**Powered adjustable bed base, queen size**

**Who it is for**
- People who read, rest or sleep with back or knees raised, including those who find sitting up hard.
- An upholstered base on legs carries the customer's own loose mattress and raises the back and the knees by motor.

**Must fit**
- Queen mattress, 1,524 x 2,032 mm. The flat deck is no larger than this, and at most 50 mm smaller in either direction.
- Household two-blade outlet. Only low voltage in the bed itself.

**Targets**
- Back raises at least 50 degrees, thighs at least 35, each within 40 seconds.
- Lower legs stay supported, sloping no more than 20 degrees.
- Carries and lifts 340 kg, evenly spread, mattress included.
- Top of a 250 mm mattress lies 500 to 650 mm above the floor. The owner can set the bed at least 80 mm lower.
- The mattress must not slide off the foot end.
- Holds any position without power, and can be lowered in a power cut.
- The motors must never drive a section down onto a child or pet.
- Cordless control, usable lying down.
- One full raising and lowering of both ends in any 20 minutes.
- At most 75 kg without mattress, for two people on a staircase.
- Owner completes set-up without tools.

**Environment**
- Dry bedroom, up to 40 °C, with dust and lint.

**Business**
- 20,000 a year. Middle price: cost matters, but so does a tidy look.
- We are a furniture maker with sewing, woodworking, machining, metal forming, welding and coating. The usual suppliers offer castings, mouldings, rubber, foam, electronics and standard motion parts.

The designer's answer:

**What the load does to a folding deck**

The brief asks for 340 kg, or 3,340 N. I design for 3,790 N, about 14% more. Spread over 2,007 mm that is 1.89 N/mm.

The worst moment comes when a section just leaves flat, because its weight then has the longest lever. A back section 760 mm long gives 1.89 x 760² / 2 = 545 Nm at its hinge. The knee end is heavier work, since the thigh lifts the lower-leg section too. That comes to about 660 Nm. I allow a further 85 and 125 Nm for the sections' own weight.

**Four sections inside the mattress outline**

The deck is 1,500 x 2,007 mm, 24 mm narrower and 25 mm shorter than the mattress. From the head, the sections are 760, 250, 472 and 525 mm long. The 250 mm seat is fixed and carries a hinge at each edge.

The simplest deck is plywood with hinges screwed on. At the brief's load, a 15 mm back panel held only at its hinge would droop about 22 mm at its free end (taking 8 GPa for the wood). So each moving panel gets a welded steel frame with two edge rails of 30 x 50 x 2 mm. Their own bending is under 2 mm. The plywood then only spans between tubes and gives the upholstery something to be glued and stapled to. The price is mass.

**A low frame that takes the thrust**

Two side rails of 40 x 40 x 2.5 mm run between legs 1,400 mm apart. With the sections just lifted, the load enters through the seat's hinges. Taken as one force at mid-span, it gives 1,895 N a rail x 1,400 / 4 = 663 Nm. Over a section modulus of 4.1 cm³ that is 160 MPa, before the deck's own weight. I choose S355 steel for the margin.

Three cross members of 60 x 30 x 2.5 mm join the rails. They lie flat, because the actuators push two of them horizontally and the 60 mm side resists that.

**Crank length: between the motor and the floor**

Each lifted section has a pair of cranks on a torque tube near its hinge. The crank pin lies 165 mm from the hinge, which gives the actuator a lever of 163 mm when flat. The forces are then 630 / 0.163 = 3.9 kN for the back and 785 / 0.163 = 4.8 kN for the knees. Stock bed actuators rated at 6 kN cover both.

- **A 100 mm crank** would need about 7.1 kN at the knees, even at the brief's 340 kg.
- **A 200 mm crank** would swing to within about 10 mm of the floor at the low bed setting. Mine leaves about 40 mm there and 130 mm at the normal height.

The actuators are 330 mm between pins when closed. The back uses 157 mm of a 160 mm stroke and reaches 59.5 degrees. The knees use 117 of 120 mm and reach 42 degrees. The two units overlap lengthwise, so they lie side by side, 150 mm to each side of the middle.

I buy push-only units. The rod can lift but cannot pull, so a section comes down by weight alone. Posts on the frame catch it about 3 mm before the actuator is fully closed.

**Keeping the lower legs up**

If the foot end simply stayed at deck height, a 35 degree thigh would lift the knee 271 mm and leave the calf section sloping 31 degrees. A third actuator would cure that, but it adds 2 kg, a lead and a control channel.

Two plain links do it instead. Each is 350 mm between pins and runs from the frame to a lever under the knee. They hold the calf nearly level at first, and it slopes 13 degrees at full lift.

**Pivots that forgive welding**

Welded frames 1.27 m wide will not line up exactly. Every hinge and link end is a 10 mm pin through two plates 11 mm apart. The eye between them can float 2 mm each way at the hinges and 1 mm at the links. Flanged composite bushes need no grease. The hinge eyes stand in the gaps between panels, which is why each panel stops 18 mm from its hinge line: the eyes have a 15 mm radius.

**Legs, mattress stop and soft edge**

Each leg is two 90 mm sections of 60 mm tube with M10 studs, turned in by hand. Leaving out the upper one lowers the bed 90 mm.

A 10 mm steel hoop, 520 mm wide, stops the mattress at the foot. Its ends spring 19 mm into two moulded brackets, so it ships separately and needs no tool.

Foam 115 mm deep hides the panel edges. At the knee it is cut back 25 degrees below the panel, or neighbouring pieces would collide when the knee bends. The top cloth slides on thin pads, and is glued only in a strip across the seat and sewn round its edges. The stretch-knit border is not stapled within 125 mm of a hinge.

**Power and control**

A bought 24 V, 10 A supply stays on the floor and keeps mains voltage out of the bed. It has a bay for two 9 V batteries for lowering in a power cut. A control box under the seat drives both motors. The radio handset runs on three AAA cells.

**Making 20,000 a year**

- **Tubes:** sawn from stock and drilled in jigs, then welded and powder coated. Closed hollows need vents.
- **Cranks, lugs and hinge plates:** blanked and pierced. Most are used several times a bed, which pays for dies. Notches or steps locate them on their tubes.
- **Panels:** routed from plywood. The back and calf panels, 707 and 472 mm long, fit side by side across a 1,220 mm sheet.
- **Upholstery:** foam is sawn from one profile, with moulded corners. Covers are cut, sewn and stapled.
- **Housings and brackets:** injection moulded, with 1 degree of draft. The keypad is pressed in silicone.
- **Hoop:** bent on a CNC wire bender.

Actuators, supply, bushes, pins, tube plugs and fasteners are bought.

**Order of assembly**

1. Weld and coat the main frame and section frames; fit plugs and bushes.
2. Hang the sections and links on their pins, then pin in the actuators.
3. Bolt on the panels with 36 M6 screws into tee nuts.
4. Fit the control box and leads.
5. Glue on pads and foam; draw the sewn cover over and staple it.
6. Fit the hoop brackets and pair the handset.
7. The owner adds legs and hoop, and plugs the supply into the outlet.

**Check against the brief**

- **Deck size:** met, 1,500 x 2,007 mm.
- **Travel:** met, 59.5 and 42 degrees.
- **Time:** 31 and 23 seconds at the rated 5 mm/s; to be tested under load.
- **Calf slope:** met, 13 degrees at most.
- **340 kg:** the sums hold at my higher load. The actuators need 4.8 kN of 6 kN. With all 109 kg of the base added, the rails reach about 205 MPa. The knee drive bends its cross member by 4.8 kN x 350 x 650 / 1,000 = 1,090 Nm, or about 180 MPa; its torque tube also twists, which makes about 200 MPa. S355 yields at 355 MPa. The welds at the cranks, pivot friction and people sitting on one edge are to be tested.
- **Height:** met, 585 mm to the top of a 250 mm mattress, and 90 mm lower on one leg section. There is no higher setting, so a thin mattress sits low.
- **Mattress stop:** to be tested.
- **Holding without power and lowering on batteries:** to be tested.
- **No driven lowering:** met, as the rods only push. A section's own weight, and its sleeper's, can still press on what is beneath. Before release, the bed must sense a light touch there and stop the section, on batteries too, and with mains power raise it again.
- **Cordless control:** the handset has no cord and measures 150 x 68 mm; its radio link and its use lying down are to be tested.
- **Outlet and low voltage:** met, with a two-blade plug and only 24 V in the bed.
- **Duty:** 110 seconds of running for a full cycle, one end after the other; to be tested for heat in a 40 °C room, and with lint.
- **Mass:** missed. I estimate 109 kg against 75; the steel section frames add much of it. Before release, the base must come down to 75 kg or, if the buyer agrees to count each load by itself, come apart by hand into two loads of less than that. The model still lacks both this change and the touch sensing, with its stop and raising, called for above.
- **Tool-free set-up:** met, though turning 109 kg upright needs helpers. Changing the handset's cells later takes a small hex key.
- **Cost:** not costed; parts, tooling and labour must be priced for 20,000 a year before release.

I also accept two seams across the top cloth, hidden by the mattress; the side borders are seamed at the same places, where it shows. Staple grip in the plywood is to be tested.

design.py (build123d, millimetres) builds the pieces and their assembly, and ends with product, the parts list, where each made piece names the folder of its shop programs. Its other words: bodies: what moves as one, the first standing still; joins: how the copies of a body hold; joints: a tree, each at 0 in the pose drawn; flexible: thin and springy; stops: copies that meet at the end of a range; loops: pins that close a linkage; cables: drawn only; order: each copy with the way it comes from, and how far; show: about six seconds of the product at work; beside: lies by the product; slings: cloth or cord fast to two bodies; carries: the load of its use; yearly: how many are made in a year; spec: the ratings, loads, sizes and flows of such a product. Part 1 of 2:

FILE: design.py
"""Electric adjustable bed base, queen size. The head end is at +y, the hip hinge at y = 0."""
import cmath
import math
from functools import cache

from build123d import *


HEAD_ANGLE, THIGH_ANGLE = 26.5, 7

# Deck: lengths run from hinge to hinge, heights from the panels' underside
WIDTH, HEAD, SEAT, THIGH, CALF = 1500, 760, 250, 472, 525
DECK_Z = 313  # the panels' underside and all three hinge lines, lying flat
PLY, PAD, CLOTH, DUST = 15, 6, 1, 0.5
TOP = PLY + PAD + CLOTH
CROWN, LAP = TOP + CLOTH, 20  # the border lies over the top cloth; all seams are lapped, 10 to each side of the stitches
GAP, PANEL_IN, PANEL_R = 18, 35, 5  # panel edge to hinge line and to the deck's edge
PANEL_W = WIDTH - 2 * PANEL_IN
BORDER, BORDER_H, BORDER_R, CREASE = 90, 117, 28, 1.2
FOAM_W, FOAM_R, KNEE_RELIEF = 71, 10, 25  # the foam's inner face, its lower edge, its bevel at the knee
HIP_R, SEAT_R, KNEE_R = 50, 260, 210  # the cover's folds
STAPLE_IN, STAPLE_STEP, STAPLE_FREE = 81, 100, 125  # no staple is nearer a hinge than STAPLE_FREE, so that the knit can stretch
PANELS = {"head": HEAD - GAP - PANEL_IN, "seat": SEAT - 2 * GAP, "thigh": THIGH - 2 * GAP, "calf": CALF - GAP - PANEL_IN}

# Legs
LEG_X, LEG_Y = 520, (-978, 422)
LEG_D, LEG_L, LEG_WALL, FOOT_H = 60, 90, 1.5, 5
DISC_D, DISC_T = 56.6, 4  # with room for the scatter of the tube's bore
STUD_D, STUD_L, SOCKET_HOLE, SOCKET_ROOM = 10, 30, 11, 28  # M10 stud in a DIN 977 weld nut, and room for that nut in the rail
LEG_PLATE, LEG_PLATE_T = 70, 3

# Frame: tubes are (width, height, wall)
RAIL, MEMBER, POST = (40, 40, 2.5), (60, 30, 2.5), (25, 25, 1.5)
FRAME_Z = FOOT_H + 2 * LEG_L + LEG_PLATE_T
FRAME_IN = LEG_X - RAIL[0] / 2
FOOT_MEMBER_Y, DRIVE_MEMBER = -940, 197  # the other two members lie this far beyond the seat's hinges
RAIL_OVER, RAIL_CAP, CAP, VENT = 36, 5, 4, 4
RAIL_ENDS = (LEG_Y[0] - RAIL_OVER, LEG_Y[1] + RAIL_OVER)

# Section frames: two edge rails, a torque tube (the members' section) at each hinge, and cross tubes
EDGE, BAR, EDGE_X = (30, 50, 2), (30, 30, 2), 620
EDGE_IN, EDGE_END, LAND = 46, BORDER + RAIL_CAP, 2  # a rail's end from the hinge, from the deck's end and from its last tube
EDGES = {"head": HEAD - EDGE_END, "thigh": THIGH - EDGE_IN, "calf": CALF - EDGE_END}
TUBE_HALF, TUBE_Z, UNDER = EDGE_X - EDGE[0] / 2, -DUST - BAR[1] / 2, -DUST - BAR[1]
TUBE_IN, TUBE_OUT = EDGE_IN + LAND, EDGE_IN + LAND + MEMBER[0]
TUBE_Y = (TUBE_IN + TUBE_OUT) / 2
TORQUE_TUBES = [("head", TUBE_Y), ("thigh", TUBE_Y), ("thigh", THIGH - TUBE_Y), ("calf", TUBE_Y)]
CROSS_TUBES = [("head", LEG_Y[1]), *[(name, EDGES[name] - LAND - BAR[0] / 2) for name in ("head", "calf")]]
BEARER_IN, BEARER_HALF = 50, EDGE_X + EDGE[0] / 2
BEARERS = [("seat", BEARER_IN), ("seat", SEAT - BEARER_IN)]
BOLT_X = (-570, -250, 250, 570)
BOLT_HOLE, KEY_HOLE, TEE_HOLE, TEE_SEAT, TEE_FLANGE = 6.6, 12, 8, 20, 1.3  # for ISO 7380 M6 screws and tee nuts

# Pivots: a 10 mm pin through a fork of two plates, and between them an eye with a flanged composite bush 10 x 12 x 7
PLATE_T, BUSHED_T, PIVOT_FORK = 5, 6, 11  # the eye floats 2 each way, which takes up the weldments' scatter
PIN_D, FORK_HOLE, BUSH_D, BUSH_L, BUSH_FLANGE = 10, 10.4, 12, 7, 1
EYE_R, PLATE_TOP, SADDLE, SADDLE_PLAY = 15, -3, 20, 0.3  # the plates are notched to sit on their tubes
HINGE_X, KNEE_X, EYE_IN = FRAME_IN - BUSHED_T + BUSH_L / 2, 450, BUSH_FLANGE / 2  # the forks' middles; eye and flange share the room

# Drives and calf links: points of the linkage are y + zj, from the hinge of the section that carries them
CRANK_PIN, LINK_TOP = -40 - 160j, 150 - 130j  # a crank stands square to its rod just above flat, where the load is greatest
LUG_L, LUG_DROP = 45, 10  # a frame lug's eye from its member's side and underside
DRIVE_X, DRIVE_FORK, PIN_HOLE = 150, 29, 10.2  # for the actuators' 10 mm pins
CLOSED, HEAD_STROKE, FOOT_STROKE = 330, 160, 120  # the actuators from pin to pin, drawn in, and their strokes
LINK_D, LINK_WALL, LINK_L, LINK_END, LINK_FLAT = 22, BUSHED_T / 2, 350, 18, 72
WASHER_T = 2  # a washer beside each of the link's eyes takes half its side play
LINK_OUT = (WASHER_T - BUSH_FLANGE) / 2

# Retainer
ROD, HOOP_W, HOOP_H, HOOP_R, ROD_R, HOOP_LEG = 10, 510, 170, 100, 15, 145
HOOP_END, FLARE = 35, 1  # each end sits 19 deep, so that a hand can spring it into its bracket
BRACKET_L, BRACKET_W, BRACKET_H, BRACKET_WALL, BARREL_L = 74, 44, 9, 2.5, 53
BRACKET_X, BRACKET_Y = HOOP_W / 2 - ROD_R - 1, CALF - 150
BORE, BORE_Z, HOOP_FOLD = 10.7, 7.5, 133  # the hoop folds over until it lies on the deck
BRACKET_SCREWS, BRACKET_BOSS = [(-37, -13.8), (-37, 13.8)], 12  # for M6 screws

# Control box, about the middle of its floor
BOX_L, BOX_W, BOX_H, BOX_R, BOX_WALL, DRAFT = 140, 80, 36, 8, 2.2, 1
MAIN_L, MAIN_W, MAIN_T, MAIN_Z = 132, 72, 1.6, 10
MAIN_HOLES = [(x, y) for x in (-58, 58) for y in (-29, 29)]
SOCKETS = [(-18, 1), (0, 2), (18, 1)]  # y and columns of the keyed sockets for foot motor, supply and head motor
POLE, SOCKET_L, SOCKET_H, SOCKET_PEG, SOCKET_ROWS = 4.2, 12.8, 10, 6.6, (13.9, 19.4)  # Mini-Fit Jr 5569, from its mouth
PAIR_KEY, PAIR_LAMP = (-42, 26), (-32, 26)
LID_EARS, LID_SCREWS = 13, [(x, y) for x in (-50, 50) for y in (-47, 47)]
CLIP_X, LEAD_CLIP, CLIP_SCREW, PILOT = 200, (105, 172), 11, 2.8  # cable clips, and pilot holes for 4.2 mm screws
SUPPLY_SIZE, SUPPLY_AT, PLUG_AT = (85, 210, 46), (300, 250), (420, 620)  # on the floor

# Remote, about the middle of its back
REMOTE_AT, REMOTE_TURN = (-434, 521), -25
REMOTE_L, REMOTE_W, WAIST, REMOTE_T, SPLIT, SHELL = 150, 68, 53, 23, 14.5, 2
FRONT_R, BACK_R, LIP = 4, 6, 1.2
WINDOW, WINDOW_Y, GLASS_Y, LAMP_Y = (46, 16), 58.5, 57.75, 70.5
ARROW_Y, ARROW_W, ARROW_H, OVAL_X, OVAL_Y, OVAL = 25, 29, 19, 10.5, -2, (17, 12)
ROUND_KEYS, KEY_D, KEY_UP = [(x, y) for y in (-19, -33) for x in (-15, 0, 15)], 10, 1.5
KEYS = [(0, ARROW_Y + 7), (0, ARROW_Y - 7), (-OVAL_X, OVAL_Y), (OVAL_X, OVAL_Y), *ROUND_KEYS]
LABEL, LABEL_Y = (46, 22), -56
BOARD_T, SWITCH_H, MAT, KEY_PLAY = 1.2, 1.5, 1, 0.35
REMOTE_SCREWS = [(s * x, y) for x, y in ((22, 38), (24.5, -58)) for s in (-1, 1)]
REMOTE_POSTS = [(-21, -6), (21, -6)]
HOLDER_Y, DOOR, DOOR_Y, DOOR_SCREW = -35, (40, 68), -32, (0, -4.5)  # three AAA cells
DOOR_THREAD, DOOR_HOLE, DOOR_HEAD, INSERT_D, INSERT_L = 2, 2.4, 4.5, 3, 4  # an ISO 10642 M2 screw in a brass heat-set insert
GLASS, GLASS_PAD, LENS_T, LENS_LAP = (50, 22, 2.8), 2, 1, 1.5  # the display lies on foam tape, behind a lens in a rebate
SCREW_SEAT, TONGUE, LEDGE = SPLIT - 3, 16, 1.4
LCD_PINS = [((i - 6.5) * 2.54, GLASS_Y - 12.27) for i in range(14)]
CELL_PADS = [(-14, -66), (14, -66)]

UP, DOWN = (Align.CENTER, Align.CENTER, Align.MIN), (Align.CENTER, Align.CENTER, Align.MAX)
SIDES = (-1, 1)


# The linkage

def ray(length, angle):
    return cmath.rect(length, math.radians(angle))


def slope(point):
    return math.degrees(cmath.phase(point))


def meet(a, reach_a, b, reach_b):
    """The pin that joins a bar from a to a bar from b, on the right of the way from a to b."""
    span = abs(b - a)
    return a + ray(reach_a, slope(b - a) - math.degrees(math.acos((reach_a**2 + span**2 - reach_b**2) / (2 * reach_a * span))))


def at(point, angle=0, x=0):
    return Pos(x, point.real, point.imag) * Rot(angle, 0, 0)


HINGE, LUG_Z = DECK_Z * 1j, FRAME_Z - LUG_DROP
REAR_PIN = complex(-SEAT - DRIVE_MEMBER + MEMBER[0] / 2 + LUG_L, LUG_Z)
LINK_FOOT = complex(DRIVE_MEMBER + MEMBER[0] / 2 + LUG_L, LUG_Z)
OVERTRAVEL = abs(HINGE + CRANK_PIN - REAR_PIN) - CLOSED  # the stroke that is left when a section lands on its posts


def calf_angle(thigh):
    knee = HINGE + ray(THIGH, thigh)
    return slope((meet(LINK_FOOT, LINK_L, knee, abs(LINK_TOP)) - knee) / LINK_TOP)


def link_angle(thigh):
    return slope(HINGE + ray(THIGH, thigh) + LINK_TOP * ray(1, calf_angle(thigh)) - LINK_FOOT)


class Drive:
    """One actuator and the section that it lifts, hinged at the origin of base."""

    def __init__(self, base, angle, stroke):
        reach = HINGE + CRANK_PIN * ray(1, angle) - REAR_PIN
        self.angle, self.stroke, self.out = angle, stroke, abs(reach) - CLOSED
        self.highest = slope((meet(REAR_PIN, CLOSED + stroke, HINGE, abs(CRANK_PIN)) - HINGE) / CRANK_PIN)
        self.panel = base * at(HINGE, angle)
        self.pin = self.panel * at(CRANK_PIN, 0, DRIVE_X)
        self.lug = base * at(REAR_PIN, 0, DRIVE_X)
        self.housing = self.lug * Rot(slope(reach), 0, 0) * Plane.ZX.location * Rot(0, 0, 180)
        self.rod = self.housing * Pos(0, 0, self.out)


FOOT_END = Pos(0, -SEAT, 0) * Rot(0, 0, 180)
head, foot = DRIVES = Drive(Pos(), HEAD_ANGLE, HEAD_STROKE), Drive(FOOT_END, THIGH_ANGLE, FOOT_STROKE)
CALF_ANGLE = calf_angle(THIGH_ANGLE)
KNEE = HINGE + ray(THIGH, THIGH_ANGLE)
LINK_ANGLE = link_angle(THIGH_ANGLE)
DECK = {"head": head.panel, "seat": Rot(0, 0, 180) * at(HINGE), "thigh": foot.panel, "calf": FOOT_END * at(KNEE, CALF_ANGLE)}
SEAM_Y = (-SEAT / 2, 60 - SEAT - THIGH)  # the cover is sewn from three lengths, one over each hinge


def rounded(*corners):
    """A face from its corners (x, y, radius)."""
    with BuildSketch() as face:
        Polygon(*[c[:2] for c in corners], align=None)
        for x, y, radius in corners:
            if radius:
                fillet(face.vertices().sort_by_distance((x, y, 0))[0], radius)
    return face.sketch


# Frames, pivots and links

def box_tube(section, start, end):
    """Along x."""
    w, h, wall = section
    with BuildPart() as tube:
        with BuildSketch(Plane.YZ.offset(start)):
            RectangleRounded(w, h, 2 * wall)
            RectangleRounded(w - 2 * wall, h - 2 * wall, wall, mode=Mode.SUBTRACT)
        extrude(amount=end - start)
    return tube.part


def deck_tube(section, half):
    """Lies across the bed. Each deck bolt clamps the upper wall; its head and key pass through the lower one."""
    with BuildPart() as tube:
        add(box_tube(section, -half, half))
        with Locations(*[(x, 0, 0) for x in BOLT_X]):
            Hole(BOLT_HOLE / 2)
            Cylinder(KEY_HOLE / 2, section[1], align=DOWN, mode=Mode.SUBTRACT)
    return tube.part


def plate(outline, thickness, holes):
    """Flat in xy, about z = 0, with holes (x, y, diameter)."""
    with BuildPart() as flat:
        with BuildSketch():
            add(outline)
            for x, y, d in holes:
                with Locations((x, y)):
                    Circle(d / 2, mode=Mode.SUBTRACT)
        extrude(amount=thickness / 2, both=True)
    return flat.part


def bushed(outline, seats, faces):
    """A plate with bush seats, chamfered on the faces (1: top, -1: bottom) that a flange may lie on."""
    with BuildPart() as flat:
        add(plate(outline, BUSHED_T, []))
        with Locations(*[Pos(x, y, side * BUSHED_T / 2) * Rot(90 - 90 * side, 0, 0) for x, y in seats for side in faces]):
            CounterSinkHole(BUSH_D / 2, BUSH_D / 2 + BUSH_FLANGE, counter_sink_angle=90)
    return flat.part


def make_side_rail():
    with BuildPart() as rail:
        add(box_tube(RAIL, *RAIL_ENDS))
        with Locations(*[(y, 0, 0) for y in LEG_Y]):
            Cylinder(SOCKET_ROOM / 2, RAIL[1], align=DOWN, mode=Mode.SUBTRACT)
    return rail.part


def make_cross_member():
    with BuildPart() as member:
        add(box_tube(MEMBER, -FRAME_IN, FRAME_IN))
        Hole(VENT / 2)
    return member.part


def make_seat_bearer():
    return deck_tube(BAR, BEARER_HALF)


def make_cross_tube():
    return deck_tube(BAR, TUBE_HALF)


def make_torque_tube():
    return deck_tube(MEMBER, TUBE_HALF)


def make_head_rail():
    return box_tube(EDGE, EDGE_IN, EDGES["head"])


def make_thigh_rail():
    return box_tube(EDGE, EDGE_IN, EDGES["thigh"])


def make_calf_rail():
    return box_tube(EDGE, EDGE_IN, EDGES["calf"])


REST_Z = DECK_Z + UNDER - CAP


def make_rest_post():
    return box_tube(POST, 0, REST_Z - FRAME_Z - RAIL[1])


EYE = [(EYE_R, PLATE_TOP, 3), (EYE_R, EYE_R, 14), (-EYE_R, EYE_R, 14)]  # stands in the gap between two panels
NOTCH = [(TUBE_IN - SADDLE_PLAY, UNDER, 2), (TUBE_IN - SADDLE_PLAY, PLATE_TOP, 1)]
FAR_CHEEK = [(TUBE_OUT + SADDLE, UNDER - SADDLE, 20), (TUBE_OUT + SADDLE, PLATE_TOP, 4), (TUBE_OUT + SADDLE_PLAY, PLATE_TOP, 1), (TUBE_OUT + SADDLE_PLAY, UNDER, 2)]


def tip(pin, angle):
    """The two corners of a round end about this pin, which points that way."""
    corners = [pin + ray(EYE_R * math.sqrt(2), angle + turn) for turn in (-45, 45)]
    return [(c.real, c.imag, 12) for c in corners]


def make_seat_plate():
    """Carries the hip and thigh hinges and both bearers; about the middle of the seat, at the hinges' height."""
    bearer, low = BEARER_IN - BAR[0] / 2 - SADDLE_PLAY, FRAME_Z + 10 - DECK_Z
    half = [(SEAT / 2 - x, y, r) for x, y, r in [(bearer, UNDER, 2), (bearer, PLATE_TOP, 1), *EYE, (-EYE_R - 10, low, 6)]]
    return bushed(rounded(*half, *[(-x, y, r) for x, y, r in half[::-1]]), [(s * SEAT / 2, 0) for s in SIDES], [1])


def ear_outline():
    return rounded(*EYE, (-EYE_R, -6, 14), (TUBE_IN - SADDLE, UNDER - SADDLE, 15), (TUBE_OUT - 8, UNDER - SADDLE / 2, 4), (TUBE_OUT - 8, UNDER, 1), *NOTCH)


def make_hinge_ear():
    return plate(ear_outline(), PLATE_T, [(0, 0, FORK_HOLE)])


def make_knee_ear():
    return bushed(ear_outline(), [(0, 0)], SIDES)


def make_calf_lever():
    """Takes the knee's pin and the link's."""
    outline = rounded(*EYE, (-EYE_R, -6, 14), *tip(LINK_TOP, -55), *FAR_CHEEK, *NOTCH)
    return plate(outline, PLATE_T, [(0, 0, FORK_HOLE), (LINK_TOP.real, LINK_TOP.imag, FORK_HOLE)])


def make_crank():
    outline = rounded((TUBE_IN - SADDLE, PLATE_TOP, 4), *tip(CRANK_PIN, -128), *FAR_CHEEK, *NOTCH)
    return plate(outline, PLATE_T, [(CRANK_PIN.real, CRANK_PIN.imag, FORK_HOLE)])


def make_frame_lug():
    """Its step bears on the cross member's side and underside."""
    end = -LUG_L - MEMBER[0] + 8
    outline = rounded((EYE_R, -EYE_R, 13), (EYE_R, EYE_R, 13), (-LUG_L, LUG_DROP + MEMBER[1] - 4, 1), (-LUG_L, LUG_DROP, 2), (end, LUG_DROP, 1), (end, 0, 4), (-LUG_L, -EYE_R, 30))
    return plate(outline, PLATE_T, [(0, 0, FORK_HOLE)])


def make_calf_link():
    """Along x from the pin on the frame; both ends are pressed flat."""
    middle, wide, swage = LINK_L / 2, math.pi * (LINK_D - LINK_WALL) / 2 + LINK_WALL, 1.2 * LINK_D
    flat = LINK_FLAT - LINK_END
    with BuildPart() as link:
        with BuildSketch(Plane.YZ.offset(flat)):
            SlotOverall(wide, 2 * LINK_WALL)
        extrude(amount=-LINK_FLAT)
        for inset, mode in ((0, Mode.ADD), (LINK_WALL - 0.05, Mode.SUBTRACT)):
            with BuildSketch(Plane.YZ.offset(flat)):
                SlotOverall(wide - 2 * inset, 2 * (LINK_WALL - inset))
            with BuildSketch(Plane.YZ.offset(flat + swage)):
                SlotOverall(LINK_D - 2 * inset + 0.02, LINK_D - 2 * inset)
            loft(mode=mode)
            with BuildSketch(Plane.YZ.offset(flat + swage)):
                SlotOverall(LINK_D - 2 * inset + 0.02, LINK_D - 2 * inset)
            extrude(amount=middle - flat - swage, mode=mode)
        with Locations((0, 0, LINK_WALL)):
            CounterSinkHole(BUSH_D / 2, BUSH_D / 2 + BUSH_FLANGE, counter_sink_angle=90)
        mirror(about=Plane.YZ.offset(middle))
        with Locations((middle, 0, 0)):
            Hole(VENT / 2)
    return link.part


# Legs

def make_leg_tube():
    with BuildPart() as tube:
        Cylinder(LEG_D / 2, LEG_L, align=UP)
        chamfer(tube.edges().filter_by(GeomType.CIRCLE), 0.5)
        Hole(LEG_D / 2 - LEG_WALL)
    return tube.part


def make_stud_disc():
    return plate(Circle(DISC_D / 2), DISC_T, [(0, 0, STUD_D + 0.5)])


def make_socket_disc():
    return plate(Circle(DISC_D / 2), DISC_T, [(0, 0, SOCKET_HOLE)])


def make_leg_plate():
    return plate(RectangleRounded(LEG_PLATE, LEG_PLATE, 5), LEG_PLATE_T, [(0, 0, SOCKET_HOLE)])


# Panels and upholstery

RETAINER_HOLES = [(s * (BRACKET_X + x), BRACKET_Y + y) for s in SIDES for x, y in BRACKET_SCREWS]
TUBE_WALLS = {**dict.fromkeys(TORQUE_TUBES, MEMBER[2]), **dict.fromkeys(CROSS_TUBES + BEARERS, BAR[2])}
TEE_NUTS = {name: [(x, y) for panel, y in TUBE_WALLS if panel == name for x in BOLT_X] for name in DECK}
BOX_AT = Pos(0, SEAT / 2, -DUST - BOX_WALL - BOX_H)
CLIPS = [Pos(x, y, -DUST) * Rot(180, 0, 90) for x, y in [*[(CLIP_X + 25 * i, SEAT / 2 + y) for i, (y, _) in enumerate(SOCKETS)], LEAD_CLIP]]
PILOTS = [(x, SEAT / 2 + y) for x, y in LID_SCREWS] + [tuple((clip * Pos(CLIP_SCREW, 0)).position)[:2] for clip in CLIPS]


def sheet(width, length, thickness, holes=(), radius=0):
    """Begins at the gap behind its hinge; holes are (x, y, diameter)."""
    with BuildPart() as flat:
        with Locations((0, GAP + length / 2)):
            Box(width, length, thickness, align=UP)
        if radius:
            fillet(flat.edges().filter_by(Axis.Z), radius)
        for x, y, d in holes:
            with Locations((x, y)):
                Hole(d / 2)
    return flat.part


def panel(name, through=()):
    with BuildPart() as board:
        add(sheet(PANEL_W, PANELS[name], PLY, [(x, y, TEE_HOLE) for x, y in through], PANEL_R))
        with Locations(*[(x, y, PLY) for x, y in TEE_NUTS[name]]):
            CounterBoreHole(TEE_HOLE / 2, TEE_SEAT / 2, TEE_FLANGE)
    return board.part


def make_head_panel():
    return panel("head")


def make_seat_panel():
    with BuildPart() as board:
        add(panel("seat"))
        with Locations(*PILOTS):
            Hole(PILOT / 2)
    return board.part


def make_thigh_panel():
    return panel("thigh")


def make_calf_panel():
    return panel("calf", RETAINER_HOLES)


def make_head_pad():
    return sheet(PANEL_W, PANELS["head"], PAD)


def make_seat_pad():
    return sheet(PANEL_W, PANELS["seat"], PAD)


def make_thigh_pad():
    return sheet(PANEL_W, PANELS["thigh"], PAD)


def make_calf_pad():
    return sheet(PANEL_W, PANELS["calf"], PAD, [(x, y, BRACKET_BOSS + 1) for x, y in RETAINER_HOLES])


def dust_cover(name, more=()):
    length = PANELS[name] - (BORDER - PANEL_IN) * (name in ("head", "calf"))
    return sheet(WIDTH - 2 * BORDER, length, DUST, [*[(x, y, TEE_HOLE) for x, y in TEE_NUTS[name]], *more])


def make_head_dust_cover():
    return dust_cover("head")


def make_seat_dust_cover():
    return dust_cover("seat", [(x, y, 5) for x, y in PILOTS])


def make_thigh_dust_cover():
    return dust_cover("thigh")


def make_calf_dust_cover():
    return dust_cover("calf", [(x, y, TEE_SEAT) for x, y in RETAINER_HOLES])


def bolster(inset):
    """The border's rounded corners, from its inner lower edge round the outside; the deck's edge is at x = 0."""
    low = CROWN - BORDER_H + inset
    return [(inset - FOAM_W - CLOTH, low, FOAM_R - inset), (-inset, low, BORDER_R - inset), (-inset, CROWN - inset, BORDER_R - inset)]


def foam_section():
    return rounded(*bolster(CLOTH), (-PANEL_IN, TOP, 0), (-PANEL_IN, 0, 0), (-FOAM_W, 0, 0))

def cover_section(inset, reach):
    """All that lies inside the border cloth, up to its flange under the panel."""
    return rounded(*bolster(inset), (-reach, CROWN - inset, 0), (-reach, inset - CLOTH, 0), (inset - FOAM_W - CLOTH, inset - CLOTH, 3 + inset))


FOAMS = {"end": WIDTH - 2 * FOAM_W, "head": HEAD - GAP - FOAM_W, "seat": PANELS["seat"], "knee": PANELS["thigh"]}

def foam(length, relief=0):
    """Along y, about its middle; the end at the knee (relief: 1 or -1) is cut back below the panel."""
    with BuildPart() as bar:
        with BuildSketch(Plane.XZ):
            add(foam_section())
        extrude(amount=length / 2 + 20 * abs(relief), both=True)
        if relief:
            split(bisect_by=Plane((0, -relief * length / 2, 0), z_dir=(0, relief, 0)))
            split(bisect_by=Plane((0, relief * length / 2, 0), z_dir=(0, -relief, math.tan(math.radians(KNEE_RELIEF)))))
    return bar.part


def make_end_foam():
    return foam(FOAMS["end"])


def make_head_foam():
    return foam(FOAMS["head"])


def make_seat_foam():
    return foam(FOAMS["seat"])


def make_knee_foam_a():
    return foam(FOAMS["knee"], 1)


def make_knee_foam_b():
    return foam(FOAMS["knee"], -1)


def make_corner_foam():
    """The deck's corner is at the origin."""
    with BuildPart() as corner:
        with Locations((-CLOTH, -CLOTH, TOP)):
            Box(FOAM_W - CLOTH, FOAM_W - CLOTH, BORDER_H - 2 * CLOTH, align=Align.MAX)
        fillet([e for e in corner.edges() if min(e.center().X, e.center().Y) > 1 - FOAM_W], BORDER_R - CLOTH)
        with Locations((-PANEL_IN, -PANEL_IN, 0)):
            Box(FOAM_W, FOAM_W, CROWN, align=(Align.MAX, Align.MAX, Align.MIN), mode=Mode.SUBTRACT)
    return corner.part


ENDS = {"head": DECK["head"] * Pos(0, HEAD), "calf": DECK["calf"] * Pos(0, CALF)}


def spine(short):
    """The line of the panels' underside, which stops this short of head and foot."""
    ends = [(ENDS[name] * Pos(0, -short)).position for name in ENDS]
    with BuildLine() as line:
        FilletPolyline(ends[0], *[DECK[name].position for name in ("head", "thigh", "calf")], ends[1], radius=[HIP_R, SEAT_R, KNEE_R])
    return line.wire()


def crease(radius):
    """The mitre seam draws the cloth in, from the top cloth's corner round to the underside."""
    inner, outer = math.sqrt(2) * (BORDER - 4) + radius, math.sqrt(2) * BORDER_R - BORDER_R
    diagonal = Plane(origin=(0, 0, 0), x_dir=(1, 1, 0), z_dir=(1, -1, 0))
    with BuildPart() as cord:
        with BuildLine(diagonal) as path:
            FilletPolyline((-inner, CROWN), (-outer, CROWN), (-outer, CROWN - BORDER_H), (-FOAM_W - radius, CROWN - BORDER_H), radius=BORDER_R)
        with BuildSketch(Plane(path.line @ 0, x_dir=(0, 0, 1), z_dir=path.line % 0)):
            Circle(radius)
        sweep(path=path.line)
    return cord.part


def padded_end(inset, reach, start, end):
    """A straight piece of the padded edge along x; the deck's end is at y = 0."""
    with BuildPart() as edge:
        with BuildSketch(Plane.YZ.offset(start)):
            add(cover_section(inset, reach))
        extrude(amount=end - start)
    return edge.part


def padded_corner(inset, reach):
    """The deck's corner is at the origin."""
    with BuildPart() as corner:
        with BuildSketch(Plane.XZ.offset(BORDER_R)):
            add(cover_section(inset, reach))
            split(bisect_by=Plane.YZ.offset(-BORDER_R))
        revolve(axis=Axis((-BORDER_R, -BORDER_R, 0), (0, 0, 1)), revolution_arc=90)
        add(padded_end(inset, BORDER, -reach, -BORDER_R))
        add(padded_end(inset, reach, BORDER_R, BORDER), rotation=(0, 0, -90))
        add(crease(CREASE + inset), mode=Mode.SUBTRACT)
    return corner.part


def right_side(section, corner):
    """A section run along the right edge, between two corners."""
    head_end, foot_end = ENDS["head"] * Pos(WIDTH / 2, 0), ENDS["calf"] * Pos(-WIDTH / 2, 0)
    with BuildPart() as side:
        with BuildSketch(Plane(head_end * Plane.XZ.offset(BORDER).location)):
            add(section)
        sweep(path=spine(BORDER))
        add([head_end * corner, foot_end * corner.mirror(Plane.YZ)])
    return side.part


def length_of(cover, index):
    """The length over the hip (0), the seat's edge (1) or the knee (2)."""
    with BuildPart() as length:
        add(cover)
        for seam, y in enumerate(SEAM_Y):
            if index in (seam, seam + 1):
                kept = 1 if index == seam else -1
                split(bisect_by=Plane((0, y - kept * LAP / 2, 0), z_dir=(0, kept, 0)))
    return length.part


@cache
def side_cloth():
    return right_side(cover_section(0, BORDER) - cover_section(CLOTH, BORDER), padded_corner(0, BORDER) - padded_corner(CLOTH, BORDER))


@cache
def top_cloth():
    """Fast only at its edges and the seat's middle, it slides on the pads: its whole length takes up the folds, with 1.5% of stretch at most."""
    with BuildPart() as cloth:
        with BuildSketch(Plane(ENDS["head"] * Plane.XZ.offset(BORDER - LAP).location)):
            with Locations((0, TOP - CLOTH / 2)):
                Rectangle(WIDTH - 2 * (BORDER - LAP), CLOTH)
        sweep(path=spine(BORDER - LAP))
        with Locations(*[DECK["calf"] * Pos(x, y, TOP) for x, y in RETAINER_HOLES]):
            Hole((BRACKET_BOSS + 1) / 2, 2 * CLOTH)
    return cloth.part


def make_end_border():
    half = WIDTH / 2 - BORDER + LAP  # sewn square to the side borders, whose mitres are darts
    return padded_end(0, BORDER, -half, half) - padded_end(CLOTH, BORDER, -half, half)


def make_hip_cloth():
    return length_of(top_cloth(), 0)


def make_seat_cloth():
    return length_of(top_cloth(), 1)


def make_knee_cloth():
    return length_of(top_cloth(), 2)


def make_hip_border_right():
    return length_of(side_cloth(), 0)


def make_seat_border_right():
    return length_of(side_cloth(), 1)


def make_knee_border_right():
    return length_of(side_cloth(), 2)


def make_hip_border_left():
    return make_hip_border_right().mirror(Plane.YZ)


def make_seat_border_left():
    return make_seat_border_right().mirror(Plane.YZ)


def make_knee_border_left():
    return make_knee_border_right().mirror(Plane.YZ)


# Retainer

def make_retainer_bar():
    """Turns about the x axis."""
    half = [(HOOP_W / 2 - HOOP_END, 0, 0), (HOOP_W / 2, 0, 0), (HOOP_W / 2, HOOP_LEG, 0), (HOOP_W / 2, HOOP_LEG, HOOP_H - ROD)]
    with BuildPart() as bar:
        with BuildLine() as path:
            FilletPolyline(*half, *[(-x, y, z) for x, y, z in half[::-1]], radius=[ROD_R, ROD_R, HOOP_R, HOOP_R, ROD_R, ROD_R])
        with BuildSketch(Plane.YZ.offset(half[0][0])):
            Circle(ROD / 2)
        sweep(path=path.line)
        chamfer(bar.faces().filter_by(GeomType.PLANE).edges(), 1)
    return bar.part


BORE_L, MOUTH_R = HOOP_END - HOOP_W / 2 + BRACKET_X + 0.8, BORE / 2 + FLARE


def bracket_bore():
    """Flared and blind: its floor keeps the bar from sliding sideways."""
    with BuildPart() as bore:
        with Locations(Pos(0, 0, BORE_Z) * Rot(0, 90, 0)):
            Cone(BORE / 2 - 0.1, BORE / 2 + 0.15, BORE_L, align=DOWN)
            Cone(BORE / 2, MOUTH_R, 2 * FLARE, align=DOWN)
    return bore.part


def bracket_hollow():
    """Cores the barrel from below, behind the bore"""
    length = BARREL_L - BORE_L - 2 * BRACKET_WALL
    with BuildPart() as hollow:
        with BuildSketch():
            with Locations((BRACKET_WALL - BARREL_L + length / 2, 0)):
                Rectangle(length, BORE)
        extrude(amount=BORE_Z + BORE / 2 - 0.2, taper=DRAFT)
        fillet(hollow.edges().group_by(Axis.Z)[-1].filter_by(Axis.X), BORE / 2 - 0.5)
    return hollow.part


def make_retainer_bracket():
    """A tray with a barrel; the bar enters at x = 0. Two bosses reach through cloth and pad to the panel."""
    barrel = BORE / 2 + BRACKET_WALL
    with BuildPart() as bracket:
        with BuildSketch():
            with Locations((-BRACKET_L / 2, 0)):
                RectangleRounded(BRACKET_L, BRACKET_W, 5)
        extrude(amount=BRACKET_H, taper=DRAFT)
        with BuildSketch(Plane.XY.offset(BRACKET_H)):
            with Locations((-BRACKET_L / 2, 0)):
                RectangleRounded(BRACKET_L - 2 * BRACKET_WALL, BRACKET_W - 2 * BRACKET_WALL, 3)
        extrude(amount=BRACKET_WALL - BRACKET_H, taper=DRAFT, mode=Mode.SUBTRACT)
        with BuildPart():
            with BuildSketch(Plane.YZ):
                add(rounded((-barrel - 0.2, 1, 0), (barrel + 0.2, 1, 0), (barrel - 0.1, BORE_Z + barrel, barrel - 0.2), (0.1 - barrel, BORE_Z + barrel, barrel - 0.2)))
            extrude(amount=-BARREL_L)
            with BuildSketch():
                with Locations((-3, 0)):
                    Rectangle(5, BRACKET_W)  # the collar
                with Locations((-(BARREL_L + 12) / 2, 0)):
                    Rectangle(BARREL_L - 12, BRACKET_W)
            extrude(amount=2 * BORE_Z + BRACKET_WALL, taper=DRAFT, mode=Mode.INTERSECT)
        add([bracket_bore(), bracket_hollow()], mode=Mode.SUBTRACT)
        with Locations(*BRACKET_SCREWS):
            Cone(BRACKET_BOSS / 2 - 0.2, BRACKET_BOSS / 2, PAD + CLOTH, align=DOWN)
            Cylinder(BOLT_HOLE / 2, 2 * BRACKET_H, mode=Mode.SUBTRACT)
    return bracket.part


# Control box

def box_body(inset):
    """The case's outside, or with an inset its room."""
    with BuildPart() as body:
        with BuildSketch(Plane.XY.offset(BOX_H)):
            RectangleRounded(BOX_L - 2 * inset, BOX_W - 2 * inset, BOX_R - inset)
        extrude(amount=inset - BOX_H)
        draft(body.faces().sort_by(Axis.Z)[1:-1], Plane.XY.offset(BOX_H), -DRAFT)
        fillet(body.edges().group_by(Axis.Z)[0], 3.3 - inset)
    return body.part


def socket_width(columns):
    return columns * POLE + 1.2


def socket_columns(columns):
    return [(i - (columns - 1) / 2) * POLE for i in range(columns)]


PORT_H, PORT_Z = SOCKET_H + 4, MAIN_Z + MAIN_T + SOCKET_H / 2 + 1.5  # room for a plug and its latch


def make_control_case():
    with BuildPart() as case:
        add(box_body(0))
        add(box_body(BOX_WALL), mode=Mode.SUBTRACT)
        with Locations(*[(x, y, MAIN_Z) for x, y in MAIN_HOLES]):
            Cone(3.4, 3.2, MAIN_Z - 1, align=DOWN)
            Hole(1.15, MAIN_Z - BOX_WALL)
        with Locations(PAIR_KEY, PAIR_LAMP):
            Hole(2.25)
        with BuildSketch(Plane.YZ.offset(BOX_L / 2)):
            for y, columns in SOCKETS:
                with Locations((y, PORT_Z)):
                    RectangleRounded(socket_width(columns) + 1.5, PORT_H, 0.6)
        extrude(amount=-2 * BOX_WALL, mode=Mode.SUBTRACT)
    return case.part


PILLAR = BOX_H - MAIN_Z - MAIN_T


def make_control_lid():
    """Also the mounting plate. Its hollow pillars clamp the board on the case's bosses."""
    with BuildPart() as lid:
        with BuildSketch():
            RectangleRounded(BOX_L, BOX_W + 2 * LID_EARS, BOX_R)
        extrude(amount=BOX_WALL)
        with BuildSketch():
            RectangleRounded(BOX_L - 2 * BOX_WALL - 0.5, BOX_W - 2 * BOX_WALL - 0.5, BOX_R - BOX_WALL)
            offset(amount=-1.4, mode=Mode.SUBTRACT)
        extrude(amount=-2.5)
        with Locations(*MAIN_HOLES):
            Cone(4.6, 5, PILLAR, align=DOWN)
        with Locations(*[(x, y, BOX_WALL) for x, y in MAIN_HOLES]):
            Cone(3, 3.4, PILLAR + BOX_WALL - 2, align=DOWN, mode=Mode.SUBTRACT)
            Hole(1.6)
        with Locations(*LID_SCREWS):
            Hole(2.3)
    return lid.part


def make_control_board():
    with BuildPart() as board:
        with BuildSketch():
            RectangleRounded(MAIN_L, MAIN_W, 5)
            with Locations(*MAIN_HOLES):
                Circle(1.6, mode=Mode.SUBTRACT)
            with Locations(*[(MAIN_L / 2 - SOCKET_PEG, y) for y, _ in SOCKETS]):
                Circle(1.5, mode=Mode.SUBTRACT)
            with Locations(*[(MAIN_L / 2 - row, y + column) for y, columns in SOCKETS for column in socket_columns(columns) for row in SOCKET_ROWS]):
                Circle(0.9, mode=Mode.SUBTRACT)
        extrude(amount=MAIN_T)
    return board.part


# Remote

def remote_outline(inset=0):
    x, y = REMOTE_W / 2, REMOTE_L / 2
    half = [(0, -y - 1, 180), (x, 3 - y, 10), (WAIST / 2, 0, 250), (x, y - 3, 10)]
    outline = rounded(*half, *[(-x, -y, r) for x, y, r in half])
    return offset(outline, -inset, mode=Mode.PRIVATE) if inset else outline


def remote_body(height, radius, inset=0):
    """From the parting line up (front) or down (back); with an inset, the room inside."""
    with BuildPart() as body:
        with BuildSketch(Plane.XY.offset(SPLIT)):
            add(remote_outline(inset))
        extrude(amount=height - math.copysign(inset, height))
        draft(body.faces().sort_by(Axis.Z)[1:-1], Plane.XY.offset(SPLIT), math.copysign(DRAFT, height))
        fillet(body.edges().group_by(Axis.Z)[-1 if height > 0 else 0], radius - inset)
    return body.part


def key_shapes(play=0):
    with BuildSketch() as keys:
        with Locations((0, ARROW_Y)):
            for turn in (0, 180):
                add(rounded((-ARROW_W / 2 - 3 * play, 1 - play, 1.5 + play), (ARROW_W / 2 + 3 * play, 1 - play, 1.5 + play), (0, ARROW_H + 2 * play, 3 + play)), rotation=turn)
        with Locations((-OVAL_X, OVAL_Y), (OVAL_X, OVAL_Y)):
            Ellipse(OVAL[0] / 2 + play, OVAL[1] / 2 + play)
        with Locations(*ROUND_KEYS):
            Circle(KEY_D / 2 + play)
    return keys.sketch


BOARD_TOP, CEILING = SPLIT + BOARD_T, REMOTE_T - SHELL


def lens_outline(play=0):
    with BuildSketch() as outline:
        RectangleRounded(*[size + 2 * (LENS_LAP + play) for size in WINDOW], 1.5 + play)
    return outline.sketch


def make_display_lens():
    return plate(lens_outline(), LENS_T, [])


def make_display_pad():
    return plate(RectangleRounded(GLASS[0] - 4, GLASS[1] - 6, 2), GLASS_PAD, [])


def make_remote_front():
    with BuildPart() as front:
        add(remote_body(REMOTE_T - SPLIT, FRONT_R))
        add(remote_body(REMOTE_T - SPLIT, FRONT_R, SHELL), mode=Mode.SUBTRACT)
        with BuildSketch(Plane.XY.offset(SPLIT)):
            add(remote_outline(SHELL / 2))
        extrude(amount=LIP + 0.2, mode=Mode.SUBTRACT)
        with Locations(*[(x, y, BOARD_TOP) for x, y in REMOTE_SCREWS]):
            Cone(2.3, 2.4, CEILING - BOARD_TOP + 0.5, align=UP)
            Cylinder(0.88, CEILING - BOARD_TOP + 0.7, align=UP, mode=Mode.SUBTRACT)
        with BuildSketch(Plane.XY.offset(REMOTE_T)):
            add(key_shapes(0.25))
            with Locations((0, WINDOW_Y)):
                RectangleRounded(*WINDOW, 1)
            with Locations((0, LAMP_Y)):
                Circle(1)
        extrude(amount=-SHELL - 0.5, mode=Mode.SUBTRACT)
        with BuildSketch(Plane.XY.offset(REMOTE_T)):
            with Locations((0, WINDOW_Y)):
                add(lens_outline(0.15))
        extrude(amount=-LENS_T, mode=Mode.SUBTRACT)
        with BuildSketch(Plane.XY.offset(REMOTE_T)):  # recess for the warning label
            with Locations((0, LABEL_Y)):
                RectangleRounded(*LABEL, 1)
        extrude(amount=-0.3, mode=Mode.SUBTRACT)
    return front.part


def screw_wells():
    with BuildPart() as wells:
        with Locations(*REMOTE_SCREWS):
            Cone(2.5, 2.3, SCREW_SEAT, align=UP)
    return wells.part


def make_remote_back():
    with BuildPart() as back:
        add(remote_body(-SPLIT, BACK_R))
        add(remote_body(-SPLIT, BACK_R, SHELL), mode=Mode.SUBTRACT)
        with BuildSketch(Plane.XY.offset(SPLIT)):
            add(remote_outline(SHELL / 2 + 0.1))
            add(remote_outline(SHELL), mode=Mode.SUBTRACT)
        extrude(amount=LIP)
        with BuildSketch(Plane.XY.offset(SHELL)):  # the ledge that the door closes on
            with Locations((0, DOOR_Y + 1)):
                RectangleRounded(DOOR[0] + 3, DOOR[1] + 1, 2)
        extrude(amount=LEDGE)
        with BuildSketch():
            with Locations((0, DOOR_Y)):
                RectangleRounded(*DOOR, 2)
        extrude(amount=SHELL, mode=Mode.SUBTRACT)
        with BuildSketch(Plane.XY.offset(SHELL)):
            with Locations((0, DOOR_Y - 5)):
                Rectangle(DOOR[0] - 3, 58)
        extrude(amount=LEDGE, mode=Mode.SUBTRACT)
        with Locations((*DOOR_SCREW, SHELL)):
            Cone(INSERT_D + 0.2, INSERT_D, INSERT_L + 2, align=UP)
            Hole(INSERT_D / 2)
        with Locations(*[(x, y, SPLIT) for x, y in REMOTE_POSTS]):
            Cone(1.2, 1, SPLIT - SHELL + 0.5, align=DOWN)
        with Locations(*[(x, y, SPLIT) for x, y in REMOTE_SCREWS]):
            Cone(3.8, 3.5, SPLIT - 1.5, align=DOWN)
            Hole(1.25)
        add(screw_wells(), mode=Mode.SUBTRACT)
    return back.part


def make_battery_door():
    with BuildPart() as door:
        with BuildSketch():
            with Locations((0, DOOR_Y)):
                RectangleRounded(DOOR[0] - 0.4, DOOR[1] - 0.4, 2)
        extrude(amount=SHELL)
        with Locations((0, DOOR_Y - DOOR[1] / 2 - 0.2, SHELL)):  # the tongue hooks behind the shell
            Box(TONGUE, 3.6, LEDGE, align=UP)
        with Locations(Pos(*DOOR_SCREW) * Rot(180, 0, 0)):
            CounterSinkHole(DOOR_HOLE / 2, DOOR_HEAD / 2, counter_sink_angle=90)
    return door.part


def make_keypad():
    """A mat on a rim, with a key above and a plunger below at each switch."""
    half = [(23.5, -42, 3), (23.5, 10, 3), (16, 25, 3), (16, 44, 3)]
    with BuildPart() as pad:
        with BuildSketch(Plane.XY.offset(BOARD_TOP)) as mat:
            add(rounded(*half, *[(-x, y, r) for x, y, r in half[::-1]]))
        extrude(amount=CEILING - BOARD_TOP)
        with BuildSketch(Plane.XY.offset(BOARD_TOP)):
            add(mat.sketch_local)
            offset(amount=-1.5)
        extrude(amount=CEILING - BOARD_TOP - MAT, mode=Mode.SUBTRACT)
        with Locations(*[(x, y, CEILING - MAT) for x, y in KEYS]):
            Cone(1.5, 2, CEILING - MAT - BOARD_TOP - SWITCH_H - KEY_PLAY, align=DOWN)
        with BuildSketch(Plane.XY.offset(CEILING)):
            add(key_shapes())
        extrude(amount=SHELL + KEY_UP)
        fillet(pad.edges().group_by(Axis.Z)[-1], 0.8)
    return pad.part


def make_remote_board():
    with BuildPart() as board:
        with BuildSketch():
            add(remote_outline(SHELL + 0.5))
            with Locations(*REMOTE_SCREWS):
                Circle(1.25, mode=Mode.SUBTRACT)
            with Locations(*LCD_PINS):
                Circle(0.45, mode=Mode.SUBTRACT)
        extrude(amount=BOARD_T)
    return board.part


# Bought parts

def turned(*profile):
    """Revolved from its corners (radius, z)."""
    with BuildPart() as part:
        with BuildSketch(Plane.XZ):
            Polygon(*profile, align=None)
        revolve()
    return part.part


def make_weld_nut():
    with BuildPart() as nut:
        with BuildSketch():
            RegularPolygon(8, 6, major_radius=False)
        extrude(amount=13)
        add(turned((0, 0), (13.25, 0), (13.25, 1.5), (8, 3), (0, 3)))
        Hole(STUD_D / 2)
    return nut.part


def make_button_screw(length):
    """Set with medium threadlocker, as the plywood under it settles."""
    with BuildPart() as screw:
        add(turned((0, -length), (3, -length), (3, 0), (5.25, 0), (5.25, 0.6), (4.3, 2.2), (2.5, 3.3), (0, 3.3)))
        with BuildSketch(screw.faces().sort_by(Axis.Z)[-1]):
            RegularPolygon(2, 6, major_radius=False)
        extrude(amount=-2, mode=Mode.SUBTRACT)
    return screw.part


def make_tapping_screw(d, length, head, height):
    with BuildPart() as screw:
        add(turned((0, -length), (d / 2, 0.8 * d - length), (d / 2, 0), (head / 2, 0), (head / 2, height / 2), (head / 3, height), (0, height)))
        for turn in (0, 90):
            with Locations((0, 0, height)):
                Box(head / 2, head / 8, height, rotation=(0, 0, turn), mode=Mode.SUBTRACT)
    return screw.part


def make_door_screw():
    r, head, length = DOOR_THREAD / 2, DOOR_HEAD / 2, SHELL + INSERT_L
    with BuildPart() as screw:
        add(turned((0, -length), (r - 0.2, -length), (r, 0.2 - length), (r, r - head), (head, 0), (0, 0)))
        with BuildSketch():
            RegularPolygon(0.65, 6, major_radius=False)
        extrude(amount=-0.8, mode=Mode.SUBTRACT)
    return screw.part


def make_door_insert():
    return turned((DOOR_THREAD / 2, 0), (INSERT_D / 2, 0), (INSERT_D / 2, -INSERT_L), (DOOR_THREAD / 2, -INSERT_L))


def make_weld_screw():
    return turned((0, 0), (0, -4), (10, -4), (10, 0), (STUD_D / 2, 0), (STUD_D / 2, STUD_L), (0, STUD_L))


def make_tee_nut():
    # Four prongs under the flange bite 6 deep into the wood and keep it from turning
    return turned((3, TEE_FLANGE), (9.5, TEE_FLANGE), (9.5, 0), (3.85, 0), (3.85, TEE_FLANGE - 12), (3, TEE_FLANGE - 12))


def make_bush():
    """Rolled from strip, with an open joint; the flange seats at z = 0."""
    with BuildPart() as bush:
        add(turned((PIN_D / 2, BUSH_FLANGE), (9, BUSH_FLANGE), (9, 0), (BUSH_D / 2, 0), (BUSH_D / 2, -5.4), (BUSH_D / 2 - 0.22, BUSH_FLANGE - BUSH_L), (PIN_D / 2, BUSH_FLANGE - BUSH_L)))
        fillet(bush.edges().filter_by(GeomType.CIRCLE).group_by(Axis.Z)[-1].sort_by(SortBy.RADIUS)[0], 0.9)
        with Locations((0, -9, 0)):
            Box(0.2, 18, 3 * BUSH_L, mode=Mode.SUBTRACT)
    return bush.part


def make_washer():
    return turned((5.25, 0), (10, 0), (10, WASHER_T), (5.25, WASHER_T))


def grip(fork):
    """From a pin's head to its groove for a DIN 6799 clip."""
    return fork + 2 * PLATE_T + 0.7


def make_clevis_pin(fork):
    r, groove, end = PIN_D / 2 - 0.02, -grip(fork), -fork - 2 * PLATE_T - 6
    return turned((0, end), (r - 0.5, end), (r, end + 0.5), (r, groove - 1.05), (4, groove - 1.05), (4, groove), (r, groove), (r, 0), (8, 0), (8, 3), (0, 3))


def make_e_clip():
    with BuildPart() as clip:
        add(turned((4, 0), (8, 0), (8, 1), (4, 1)))
        Box(16, 6.5, 4, align=(Align.MIN, Align.CENTER, Align.CENTER), mode=Mode.SUBTRACT)
    return clip.part


def make_staple():
    with BuildPart() as staple:
        with Locations((0, 0, 0.65)):
            Box(12.8, 0.95, 10, align=DOWN)
        Box(11.5, 0.95, 10, align=DOWN, mode=Mode.SUBTRACT)
    return staple.part

def ribbed_plug(outline, wall, head, deep):
    """The ribs are sold oversize, and are drawn as the tube bends them back."""
    with BuildPart() as plug:
        with BuildSketch():
            add(outline(0))
        extrude(amount=head)
        fillet(plug.edges().group_by(Axis.Z)[-1], 0.4 * head)
        for inset, z, height, mode in [(1.2, -deep, deep, Mode.ADD), *[(0, -deep * k / 4.6, 0.9, Mode.ADD) for k in range(1, 5)], (2.8, -deep, deep, Mode.SUBTRACT)]:
            with BuildSketch(Plane.XY.offset(z)):
                add(outline(wall + inset))
            extrude(amount=height, mode=mode)
    return plug.part

def make_tube_plug(section, head, deep=13):
    wall, short, long = sorted(section)
    return ribbed_plug(lambda inset: RectangleRounded(long - 2 * inset, short - 2 * inset, max(2 * wall - inset, 0.5), mode=Mode.PRIVATE), wall, head, deep)


def make_foot():
    return ribbed_plug(lambda inset: Circle(LEG_D / 2 - inset, mode=Mode.PRIVATE), LEG_WALL, FOOT_H, 17)


def make_actuator_housing():
    """The rear pin lies along y at the origin, the rod points to +z, the motor lies at -x."""
    nose = CLOSED - 21.6
    with BuildPart() as housing:
        with BuildSketch(Plane.XY.offset(18)):
            with Locations((-23, 0)):
                SlotCenterToCenter(46, 52)
        extrude(amount=45)
        fillet(housing.edges().filter_by(Plane.XY), 2.5)
        with BuildSketch(Plane.XY.offset(45)):  # gearbox joint
            with Locations((-23, 0)):
                SlotCenterToCenter(46, 53)
                SlotCenterToCenter(46, 51, mode=Mode.SUBTRACT)
        extrude(amount=0.6, mode=Mode.SUBTRACT)
        Box(28, 28, 20, align=UP)
        with Locations(Rot(90, 0, 0)):
            Cylinder(14, 28)
            Cylinder(PIN_HOLE / 2, 56, mode=Mode.SUBTRACT)
        with Locations((-41.4, 0, 13)):  # cable gland
            Cylinder(5, 12)
            Cylinder(2.5, 30)
        add(turned((0, 63), (19, 63), (19, nose - 14), (20.5, nose - 14), (20.5, nose), (0, nose)))
        with Locations((0, 0, 61)):
            Cylinder(12.65, CLOSED, align=UP, mode=Mode.SUBTRACT)
    return housing.part


def make_actuator_motor():
    with BuildPart() as motor:
        with Locations((-46, 0, 63)):
            Cylinder(21, 92, align=UP)
        fillet(motor.edges().group_by(Axis.Z)[-1], 3)
    return motor.part


def make_actuator_rod():
    with BuildPart() as rod:
        add(turned((0, 63), (12.5, 63), (12.5, CLOSED + 10.5), (10.5, CLOSED + 12.5), (0, CLOSED + 12.5)))
        with Locations(Pos(0, 0, CLOSED) * Rot(90, 0, 0)):
            Hole(PIN_HOLE / 2)
    return rod.part


POLE_Z, LATCH, PLUG_L = (2.9, 2.9 + POLE), 3.4, 26
BEHIND, AHEAD = (Align.MAX, Align.CENTER, Align.MIN), (Align.MIN, Align.CENTER, Align.MIN)


def make_socket(columns):
    """Stands on the board with its mouth at x = 0; the poles' keying is left out"""
    with BuildPart() as socket:
        Box(SOCKET_L, socket_width(columns), SOCKET_H, align=BEHIND)
        with BuildSketch(Plane.XZ):
            Polygon((0, SOCKET_H), (-LATCH, SOCKET_H + 0.8), (-LATCH, SOCKET_H), align=None)
        extrude(amount=LATCH / 2, both=True)
        with Locations((-SOCKET_PEG, 0)):
            Cylinder(1.45, 3.5, align=DOWN)
        for row, z in zip(SOCKET_ROWS, POLE_Z):
            with Locations(*[(0, y, z) for y in socket_columns(columns)]):
                with Locations((0.55 - row, 0, 0.55)):
                    Box(1.1, 1.1, z + 4, align=(Align.MAX, Align.CENTER, Align.MAX))
                    Box(row - SOCKET_L, 1.1, 1.1, align=(Align.MIN, Align.CENTER, Align.MAX))
                Box(2 * 9.6, 3.7, 3.7, mode=Mode.SUBTRACT)
    return socket.part


def make_lead_plug(columns):
    """Moulded on its lead; the latch hooks behind the socket's ramp."""
    with BuildPart() as plug:
        with Locations((0, 0, 0.2)):
            Box(10, socket_width(columns), SOCKET_H - 0.4, align=AHEAD)
        with Locations(Pos(PLUG_L, 0, SOCKET_H / 2) * Rot(0, 90, 0)):
            Cone(4.6, 3.4, PLUG_L - 10, align=DOWN)
        with Locations(*[(0, y, z) for y in socket_columns(columns) for z in POLE_Z]):
            Box(2 * 9.4, 3.6, 3.6)
        with BuildSketch(Plane.XZ):
            with Locations((0, SOCKET_H)):
                Polygon((9, -1), (9, 2), (-6, 2), (-6, 1), (-LATCH - 0.1, 0.2), (-LATCH - 0.1, 1), (7, 1), (7, -1), align=None)
        extrude(amount=LATCH / 2, both=True)
    return plug.part


def make_cable_clip():
    with BuildPart() as clip:
        with BuildSketch(Plane.XZ):
            Rectangle(16, 2.4, align=Align.MIN)
            with Locations((0, 3.7)):
                Circle(3.7)
                Circle(2.5, mode=Mode.SUBTRACT)
        extrude(amount=5, both=True)
        with Locations((CLIP_SCREW, 0)):
            Hole(2.2)
    return clip.part


def make_power_supply():
    with BuildPart() as supply:
        Box(*SUPPLY_SIZE, align=UP)
        fillet(supply.edges(), 5)
    return supply.part


def make_mains_plug():
    """NEMA 1-15P, lying on its side."""
    with BuildPart() as plug:
        with BuildSketch():
            add(rounded((-11.5, 0, 2), (-11.5, -8, 5), (-5, -35, 2), (5, -35, 2), (11.5, -8, 5), (11.5, 0, 2)))
        extrude(amount=14)
        for x, wide in ((-6.35, 7.94), (6.35, 6.35)):
            with Locations((x, 8.35, 7)):
                Box(1.52, 16.7, wide)
    return plug.part


def make_display():
    with BuildPart() as glass:
        Box(*GLASS, align=UP)
        with Locations(*[(x, y - GLASS_Y, 1.6) for x, y in LCD_PINS]):
            Box(0.6, 0.3, 8.6, align=DOWN)
            Box(0.6, 2, 1.6, align=(Align.CENTER, Align.MIN, Align.MAX))
    return glass.part


CELLS = [Pos(0, 11.5 * i, 6.7) * Rot(0, 90 * way, 0) for i, way in ((-1, -1), (0, 1), (1, -1))]


def make_cell_holder():
    with BuildPart() as tray:
        Box(52, 36, 12, align=UP)
        with Locations((0, 0, 1.5)):
            Box(49, 33.8, 10.5, align=UP, mode=Mode.SUBTRACT)
        with Locations((0, -5.75, 1.5), (0, 5.75, 1.5)):
            Box(49, 1.2, 3, align=UP)
    return tray.part


def make_cell_contacts():
    """A stud at each cell's plus and a conical spring at its minus."""
    with BuildPart() as contacts:
        with Locations(*CELLS):
            add(turned((0, 24.5), (0, 23.4), (1.7, 23.4), (1.7, 24.1), (3.6, 24.1), (3.6, 24.5)))
            add(turned((3.6, -24.5), (2, -20.6), (1.4, -20.6), (3, -24.5)))
    return contacts.part


def make_cell():
    return turned((0, 0), (4.75, 0), (5.15, 0.5), (5.15, 42.6), (4.75, 43.1), (1.85, 43.1), (1.85, 44.3), (0, 44.3))


# Places

UPRIGHT, LENGTHWISE = Plane.YZ.location, Rot(0, 0, 90)


def pair(place, x):
    """Left and right in the product, at this distance from the middle."""
    return sorted((place * Pos(s * x, 0, 0) for s in SIDES), key=lambda p: p.position.X)


def forks(places, gap):
    """Two plates at each place."""
    return [plate * UPRIGHT for place in places for plate in pair(place, (gap + PLATE_T) / 2)]


def outward(place, distance):
    """So far along a pivot, away from the bed's middle, with z pointing that way."""
    side = math.copysign(1, place.position.X * way(place, x=1)[0])
    return place * Pos(side * distance, 0, 0) * Rot(0, 90 * side, 0)


def point(place, x=0, y=0, z=0):
    return list((place * Pos(x, y, z)).position)


def way(place, x=0, y=0, z=0):
    return list((place * Pos(x, y, z)).position - place.position)


HINGES, KNEES = pair(DECK["head"], HINGE_X) + pair(DECK["thigh"], HINGE_X), pair(DECK["calf"], KNEE_X)
LINK_LOWS, LINK_HIGHS = pair(FOOT_END * at(LINK_FOOT), KNEE_X), pair(DECK["calf"] * at(LINK_TOP), KNEE_X)
BUSHES = [outward(pivot, BUSHED_T / 2 + out) for pivots, out in ((HINGES + KNEES, -EYE_IN), (LINK_LOWS + LINK_HIGHS, LINK_OUT)) for pivot in pivots]
PIVOT_PINS = [outward(pivot, PIVOT_FORK / 2 + PLATE_T) for pivot in HINGES + KNEES + LINK_LOWS + LINK_HIGHS]
DRIVE_PINS = [outward(place, DRIVE_FORK / 2 + PLATE_T) * Rot(0, 0, 180) for d in DRIVES for place in (d.lug, d.pin)]
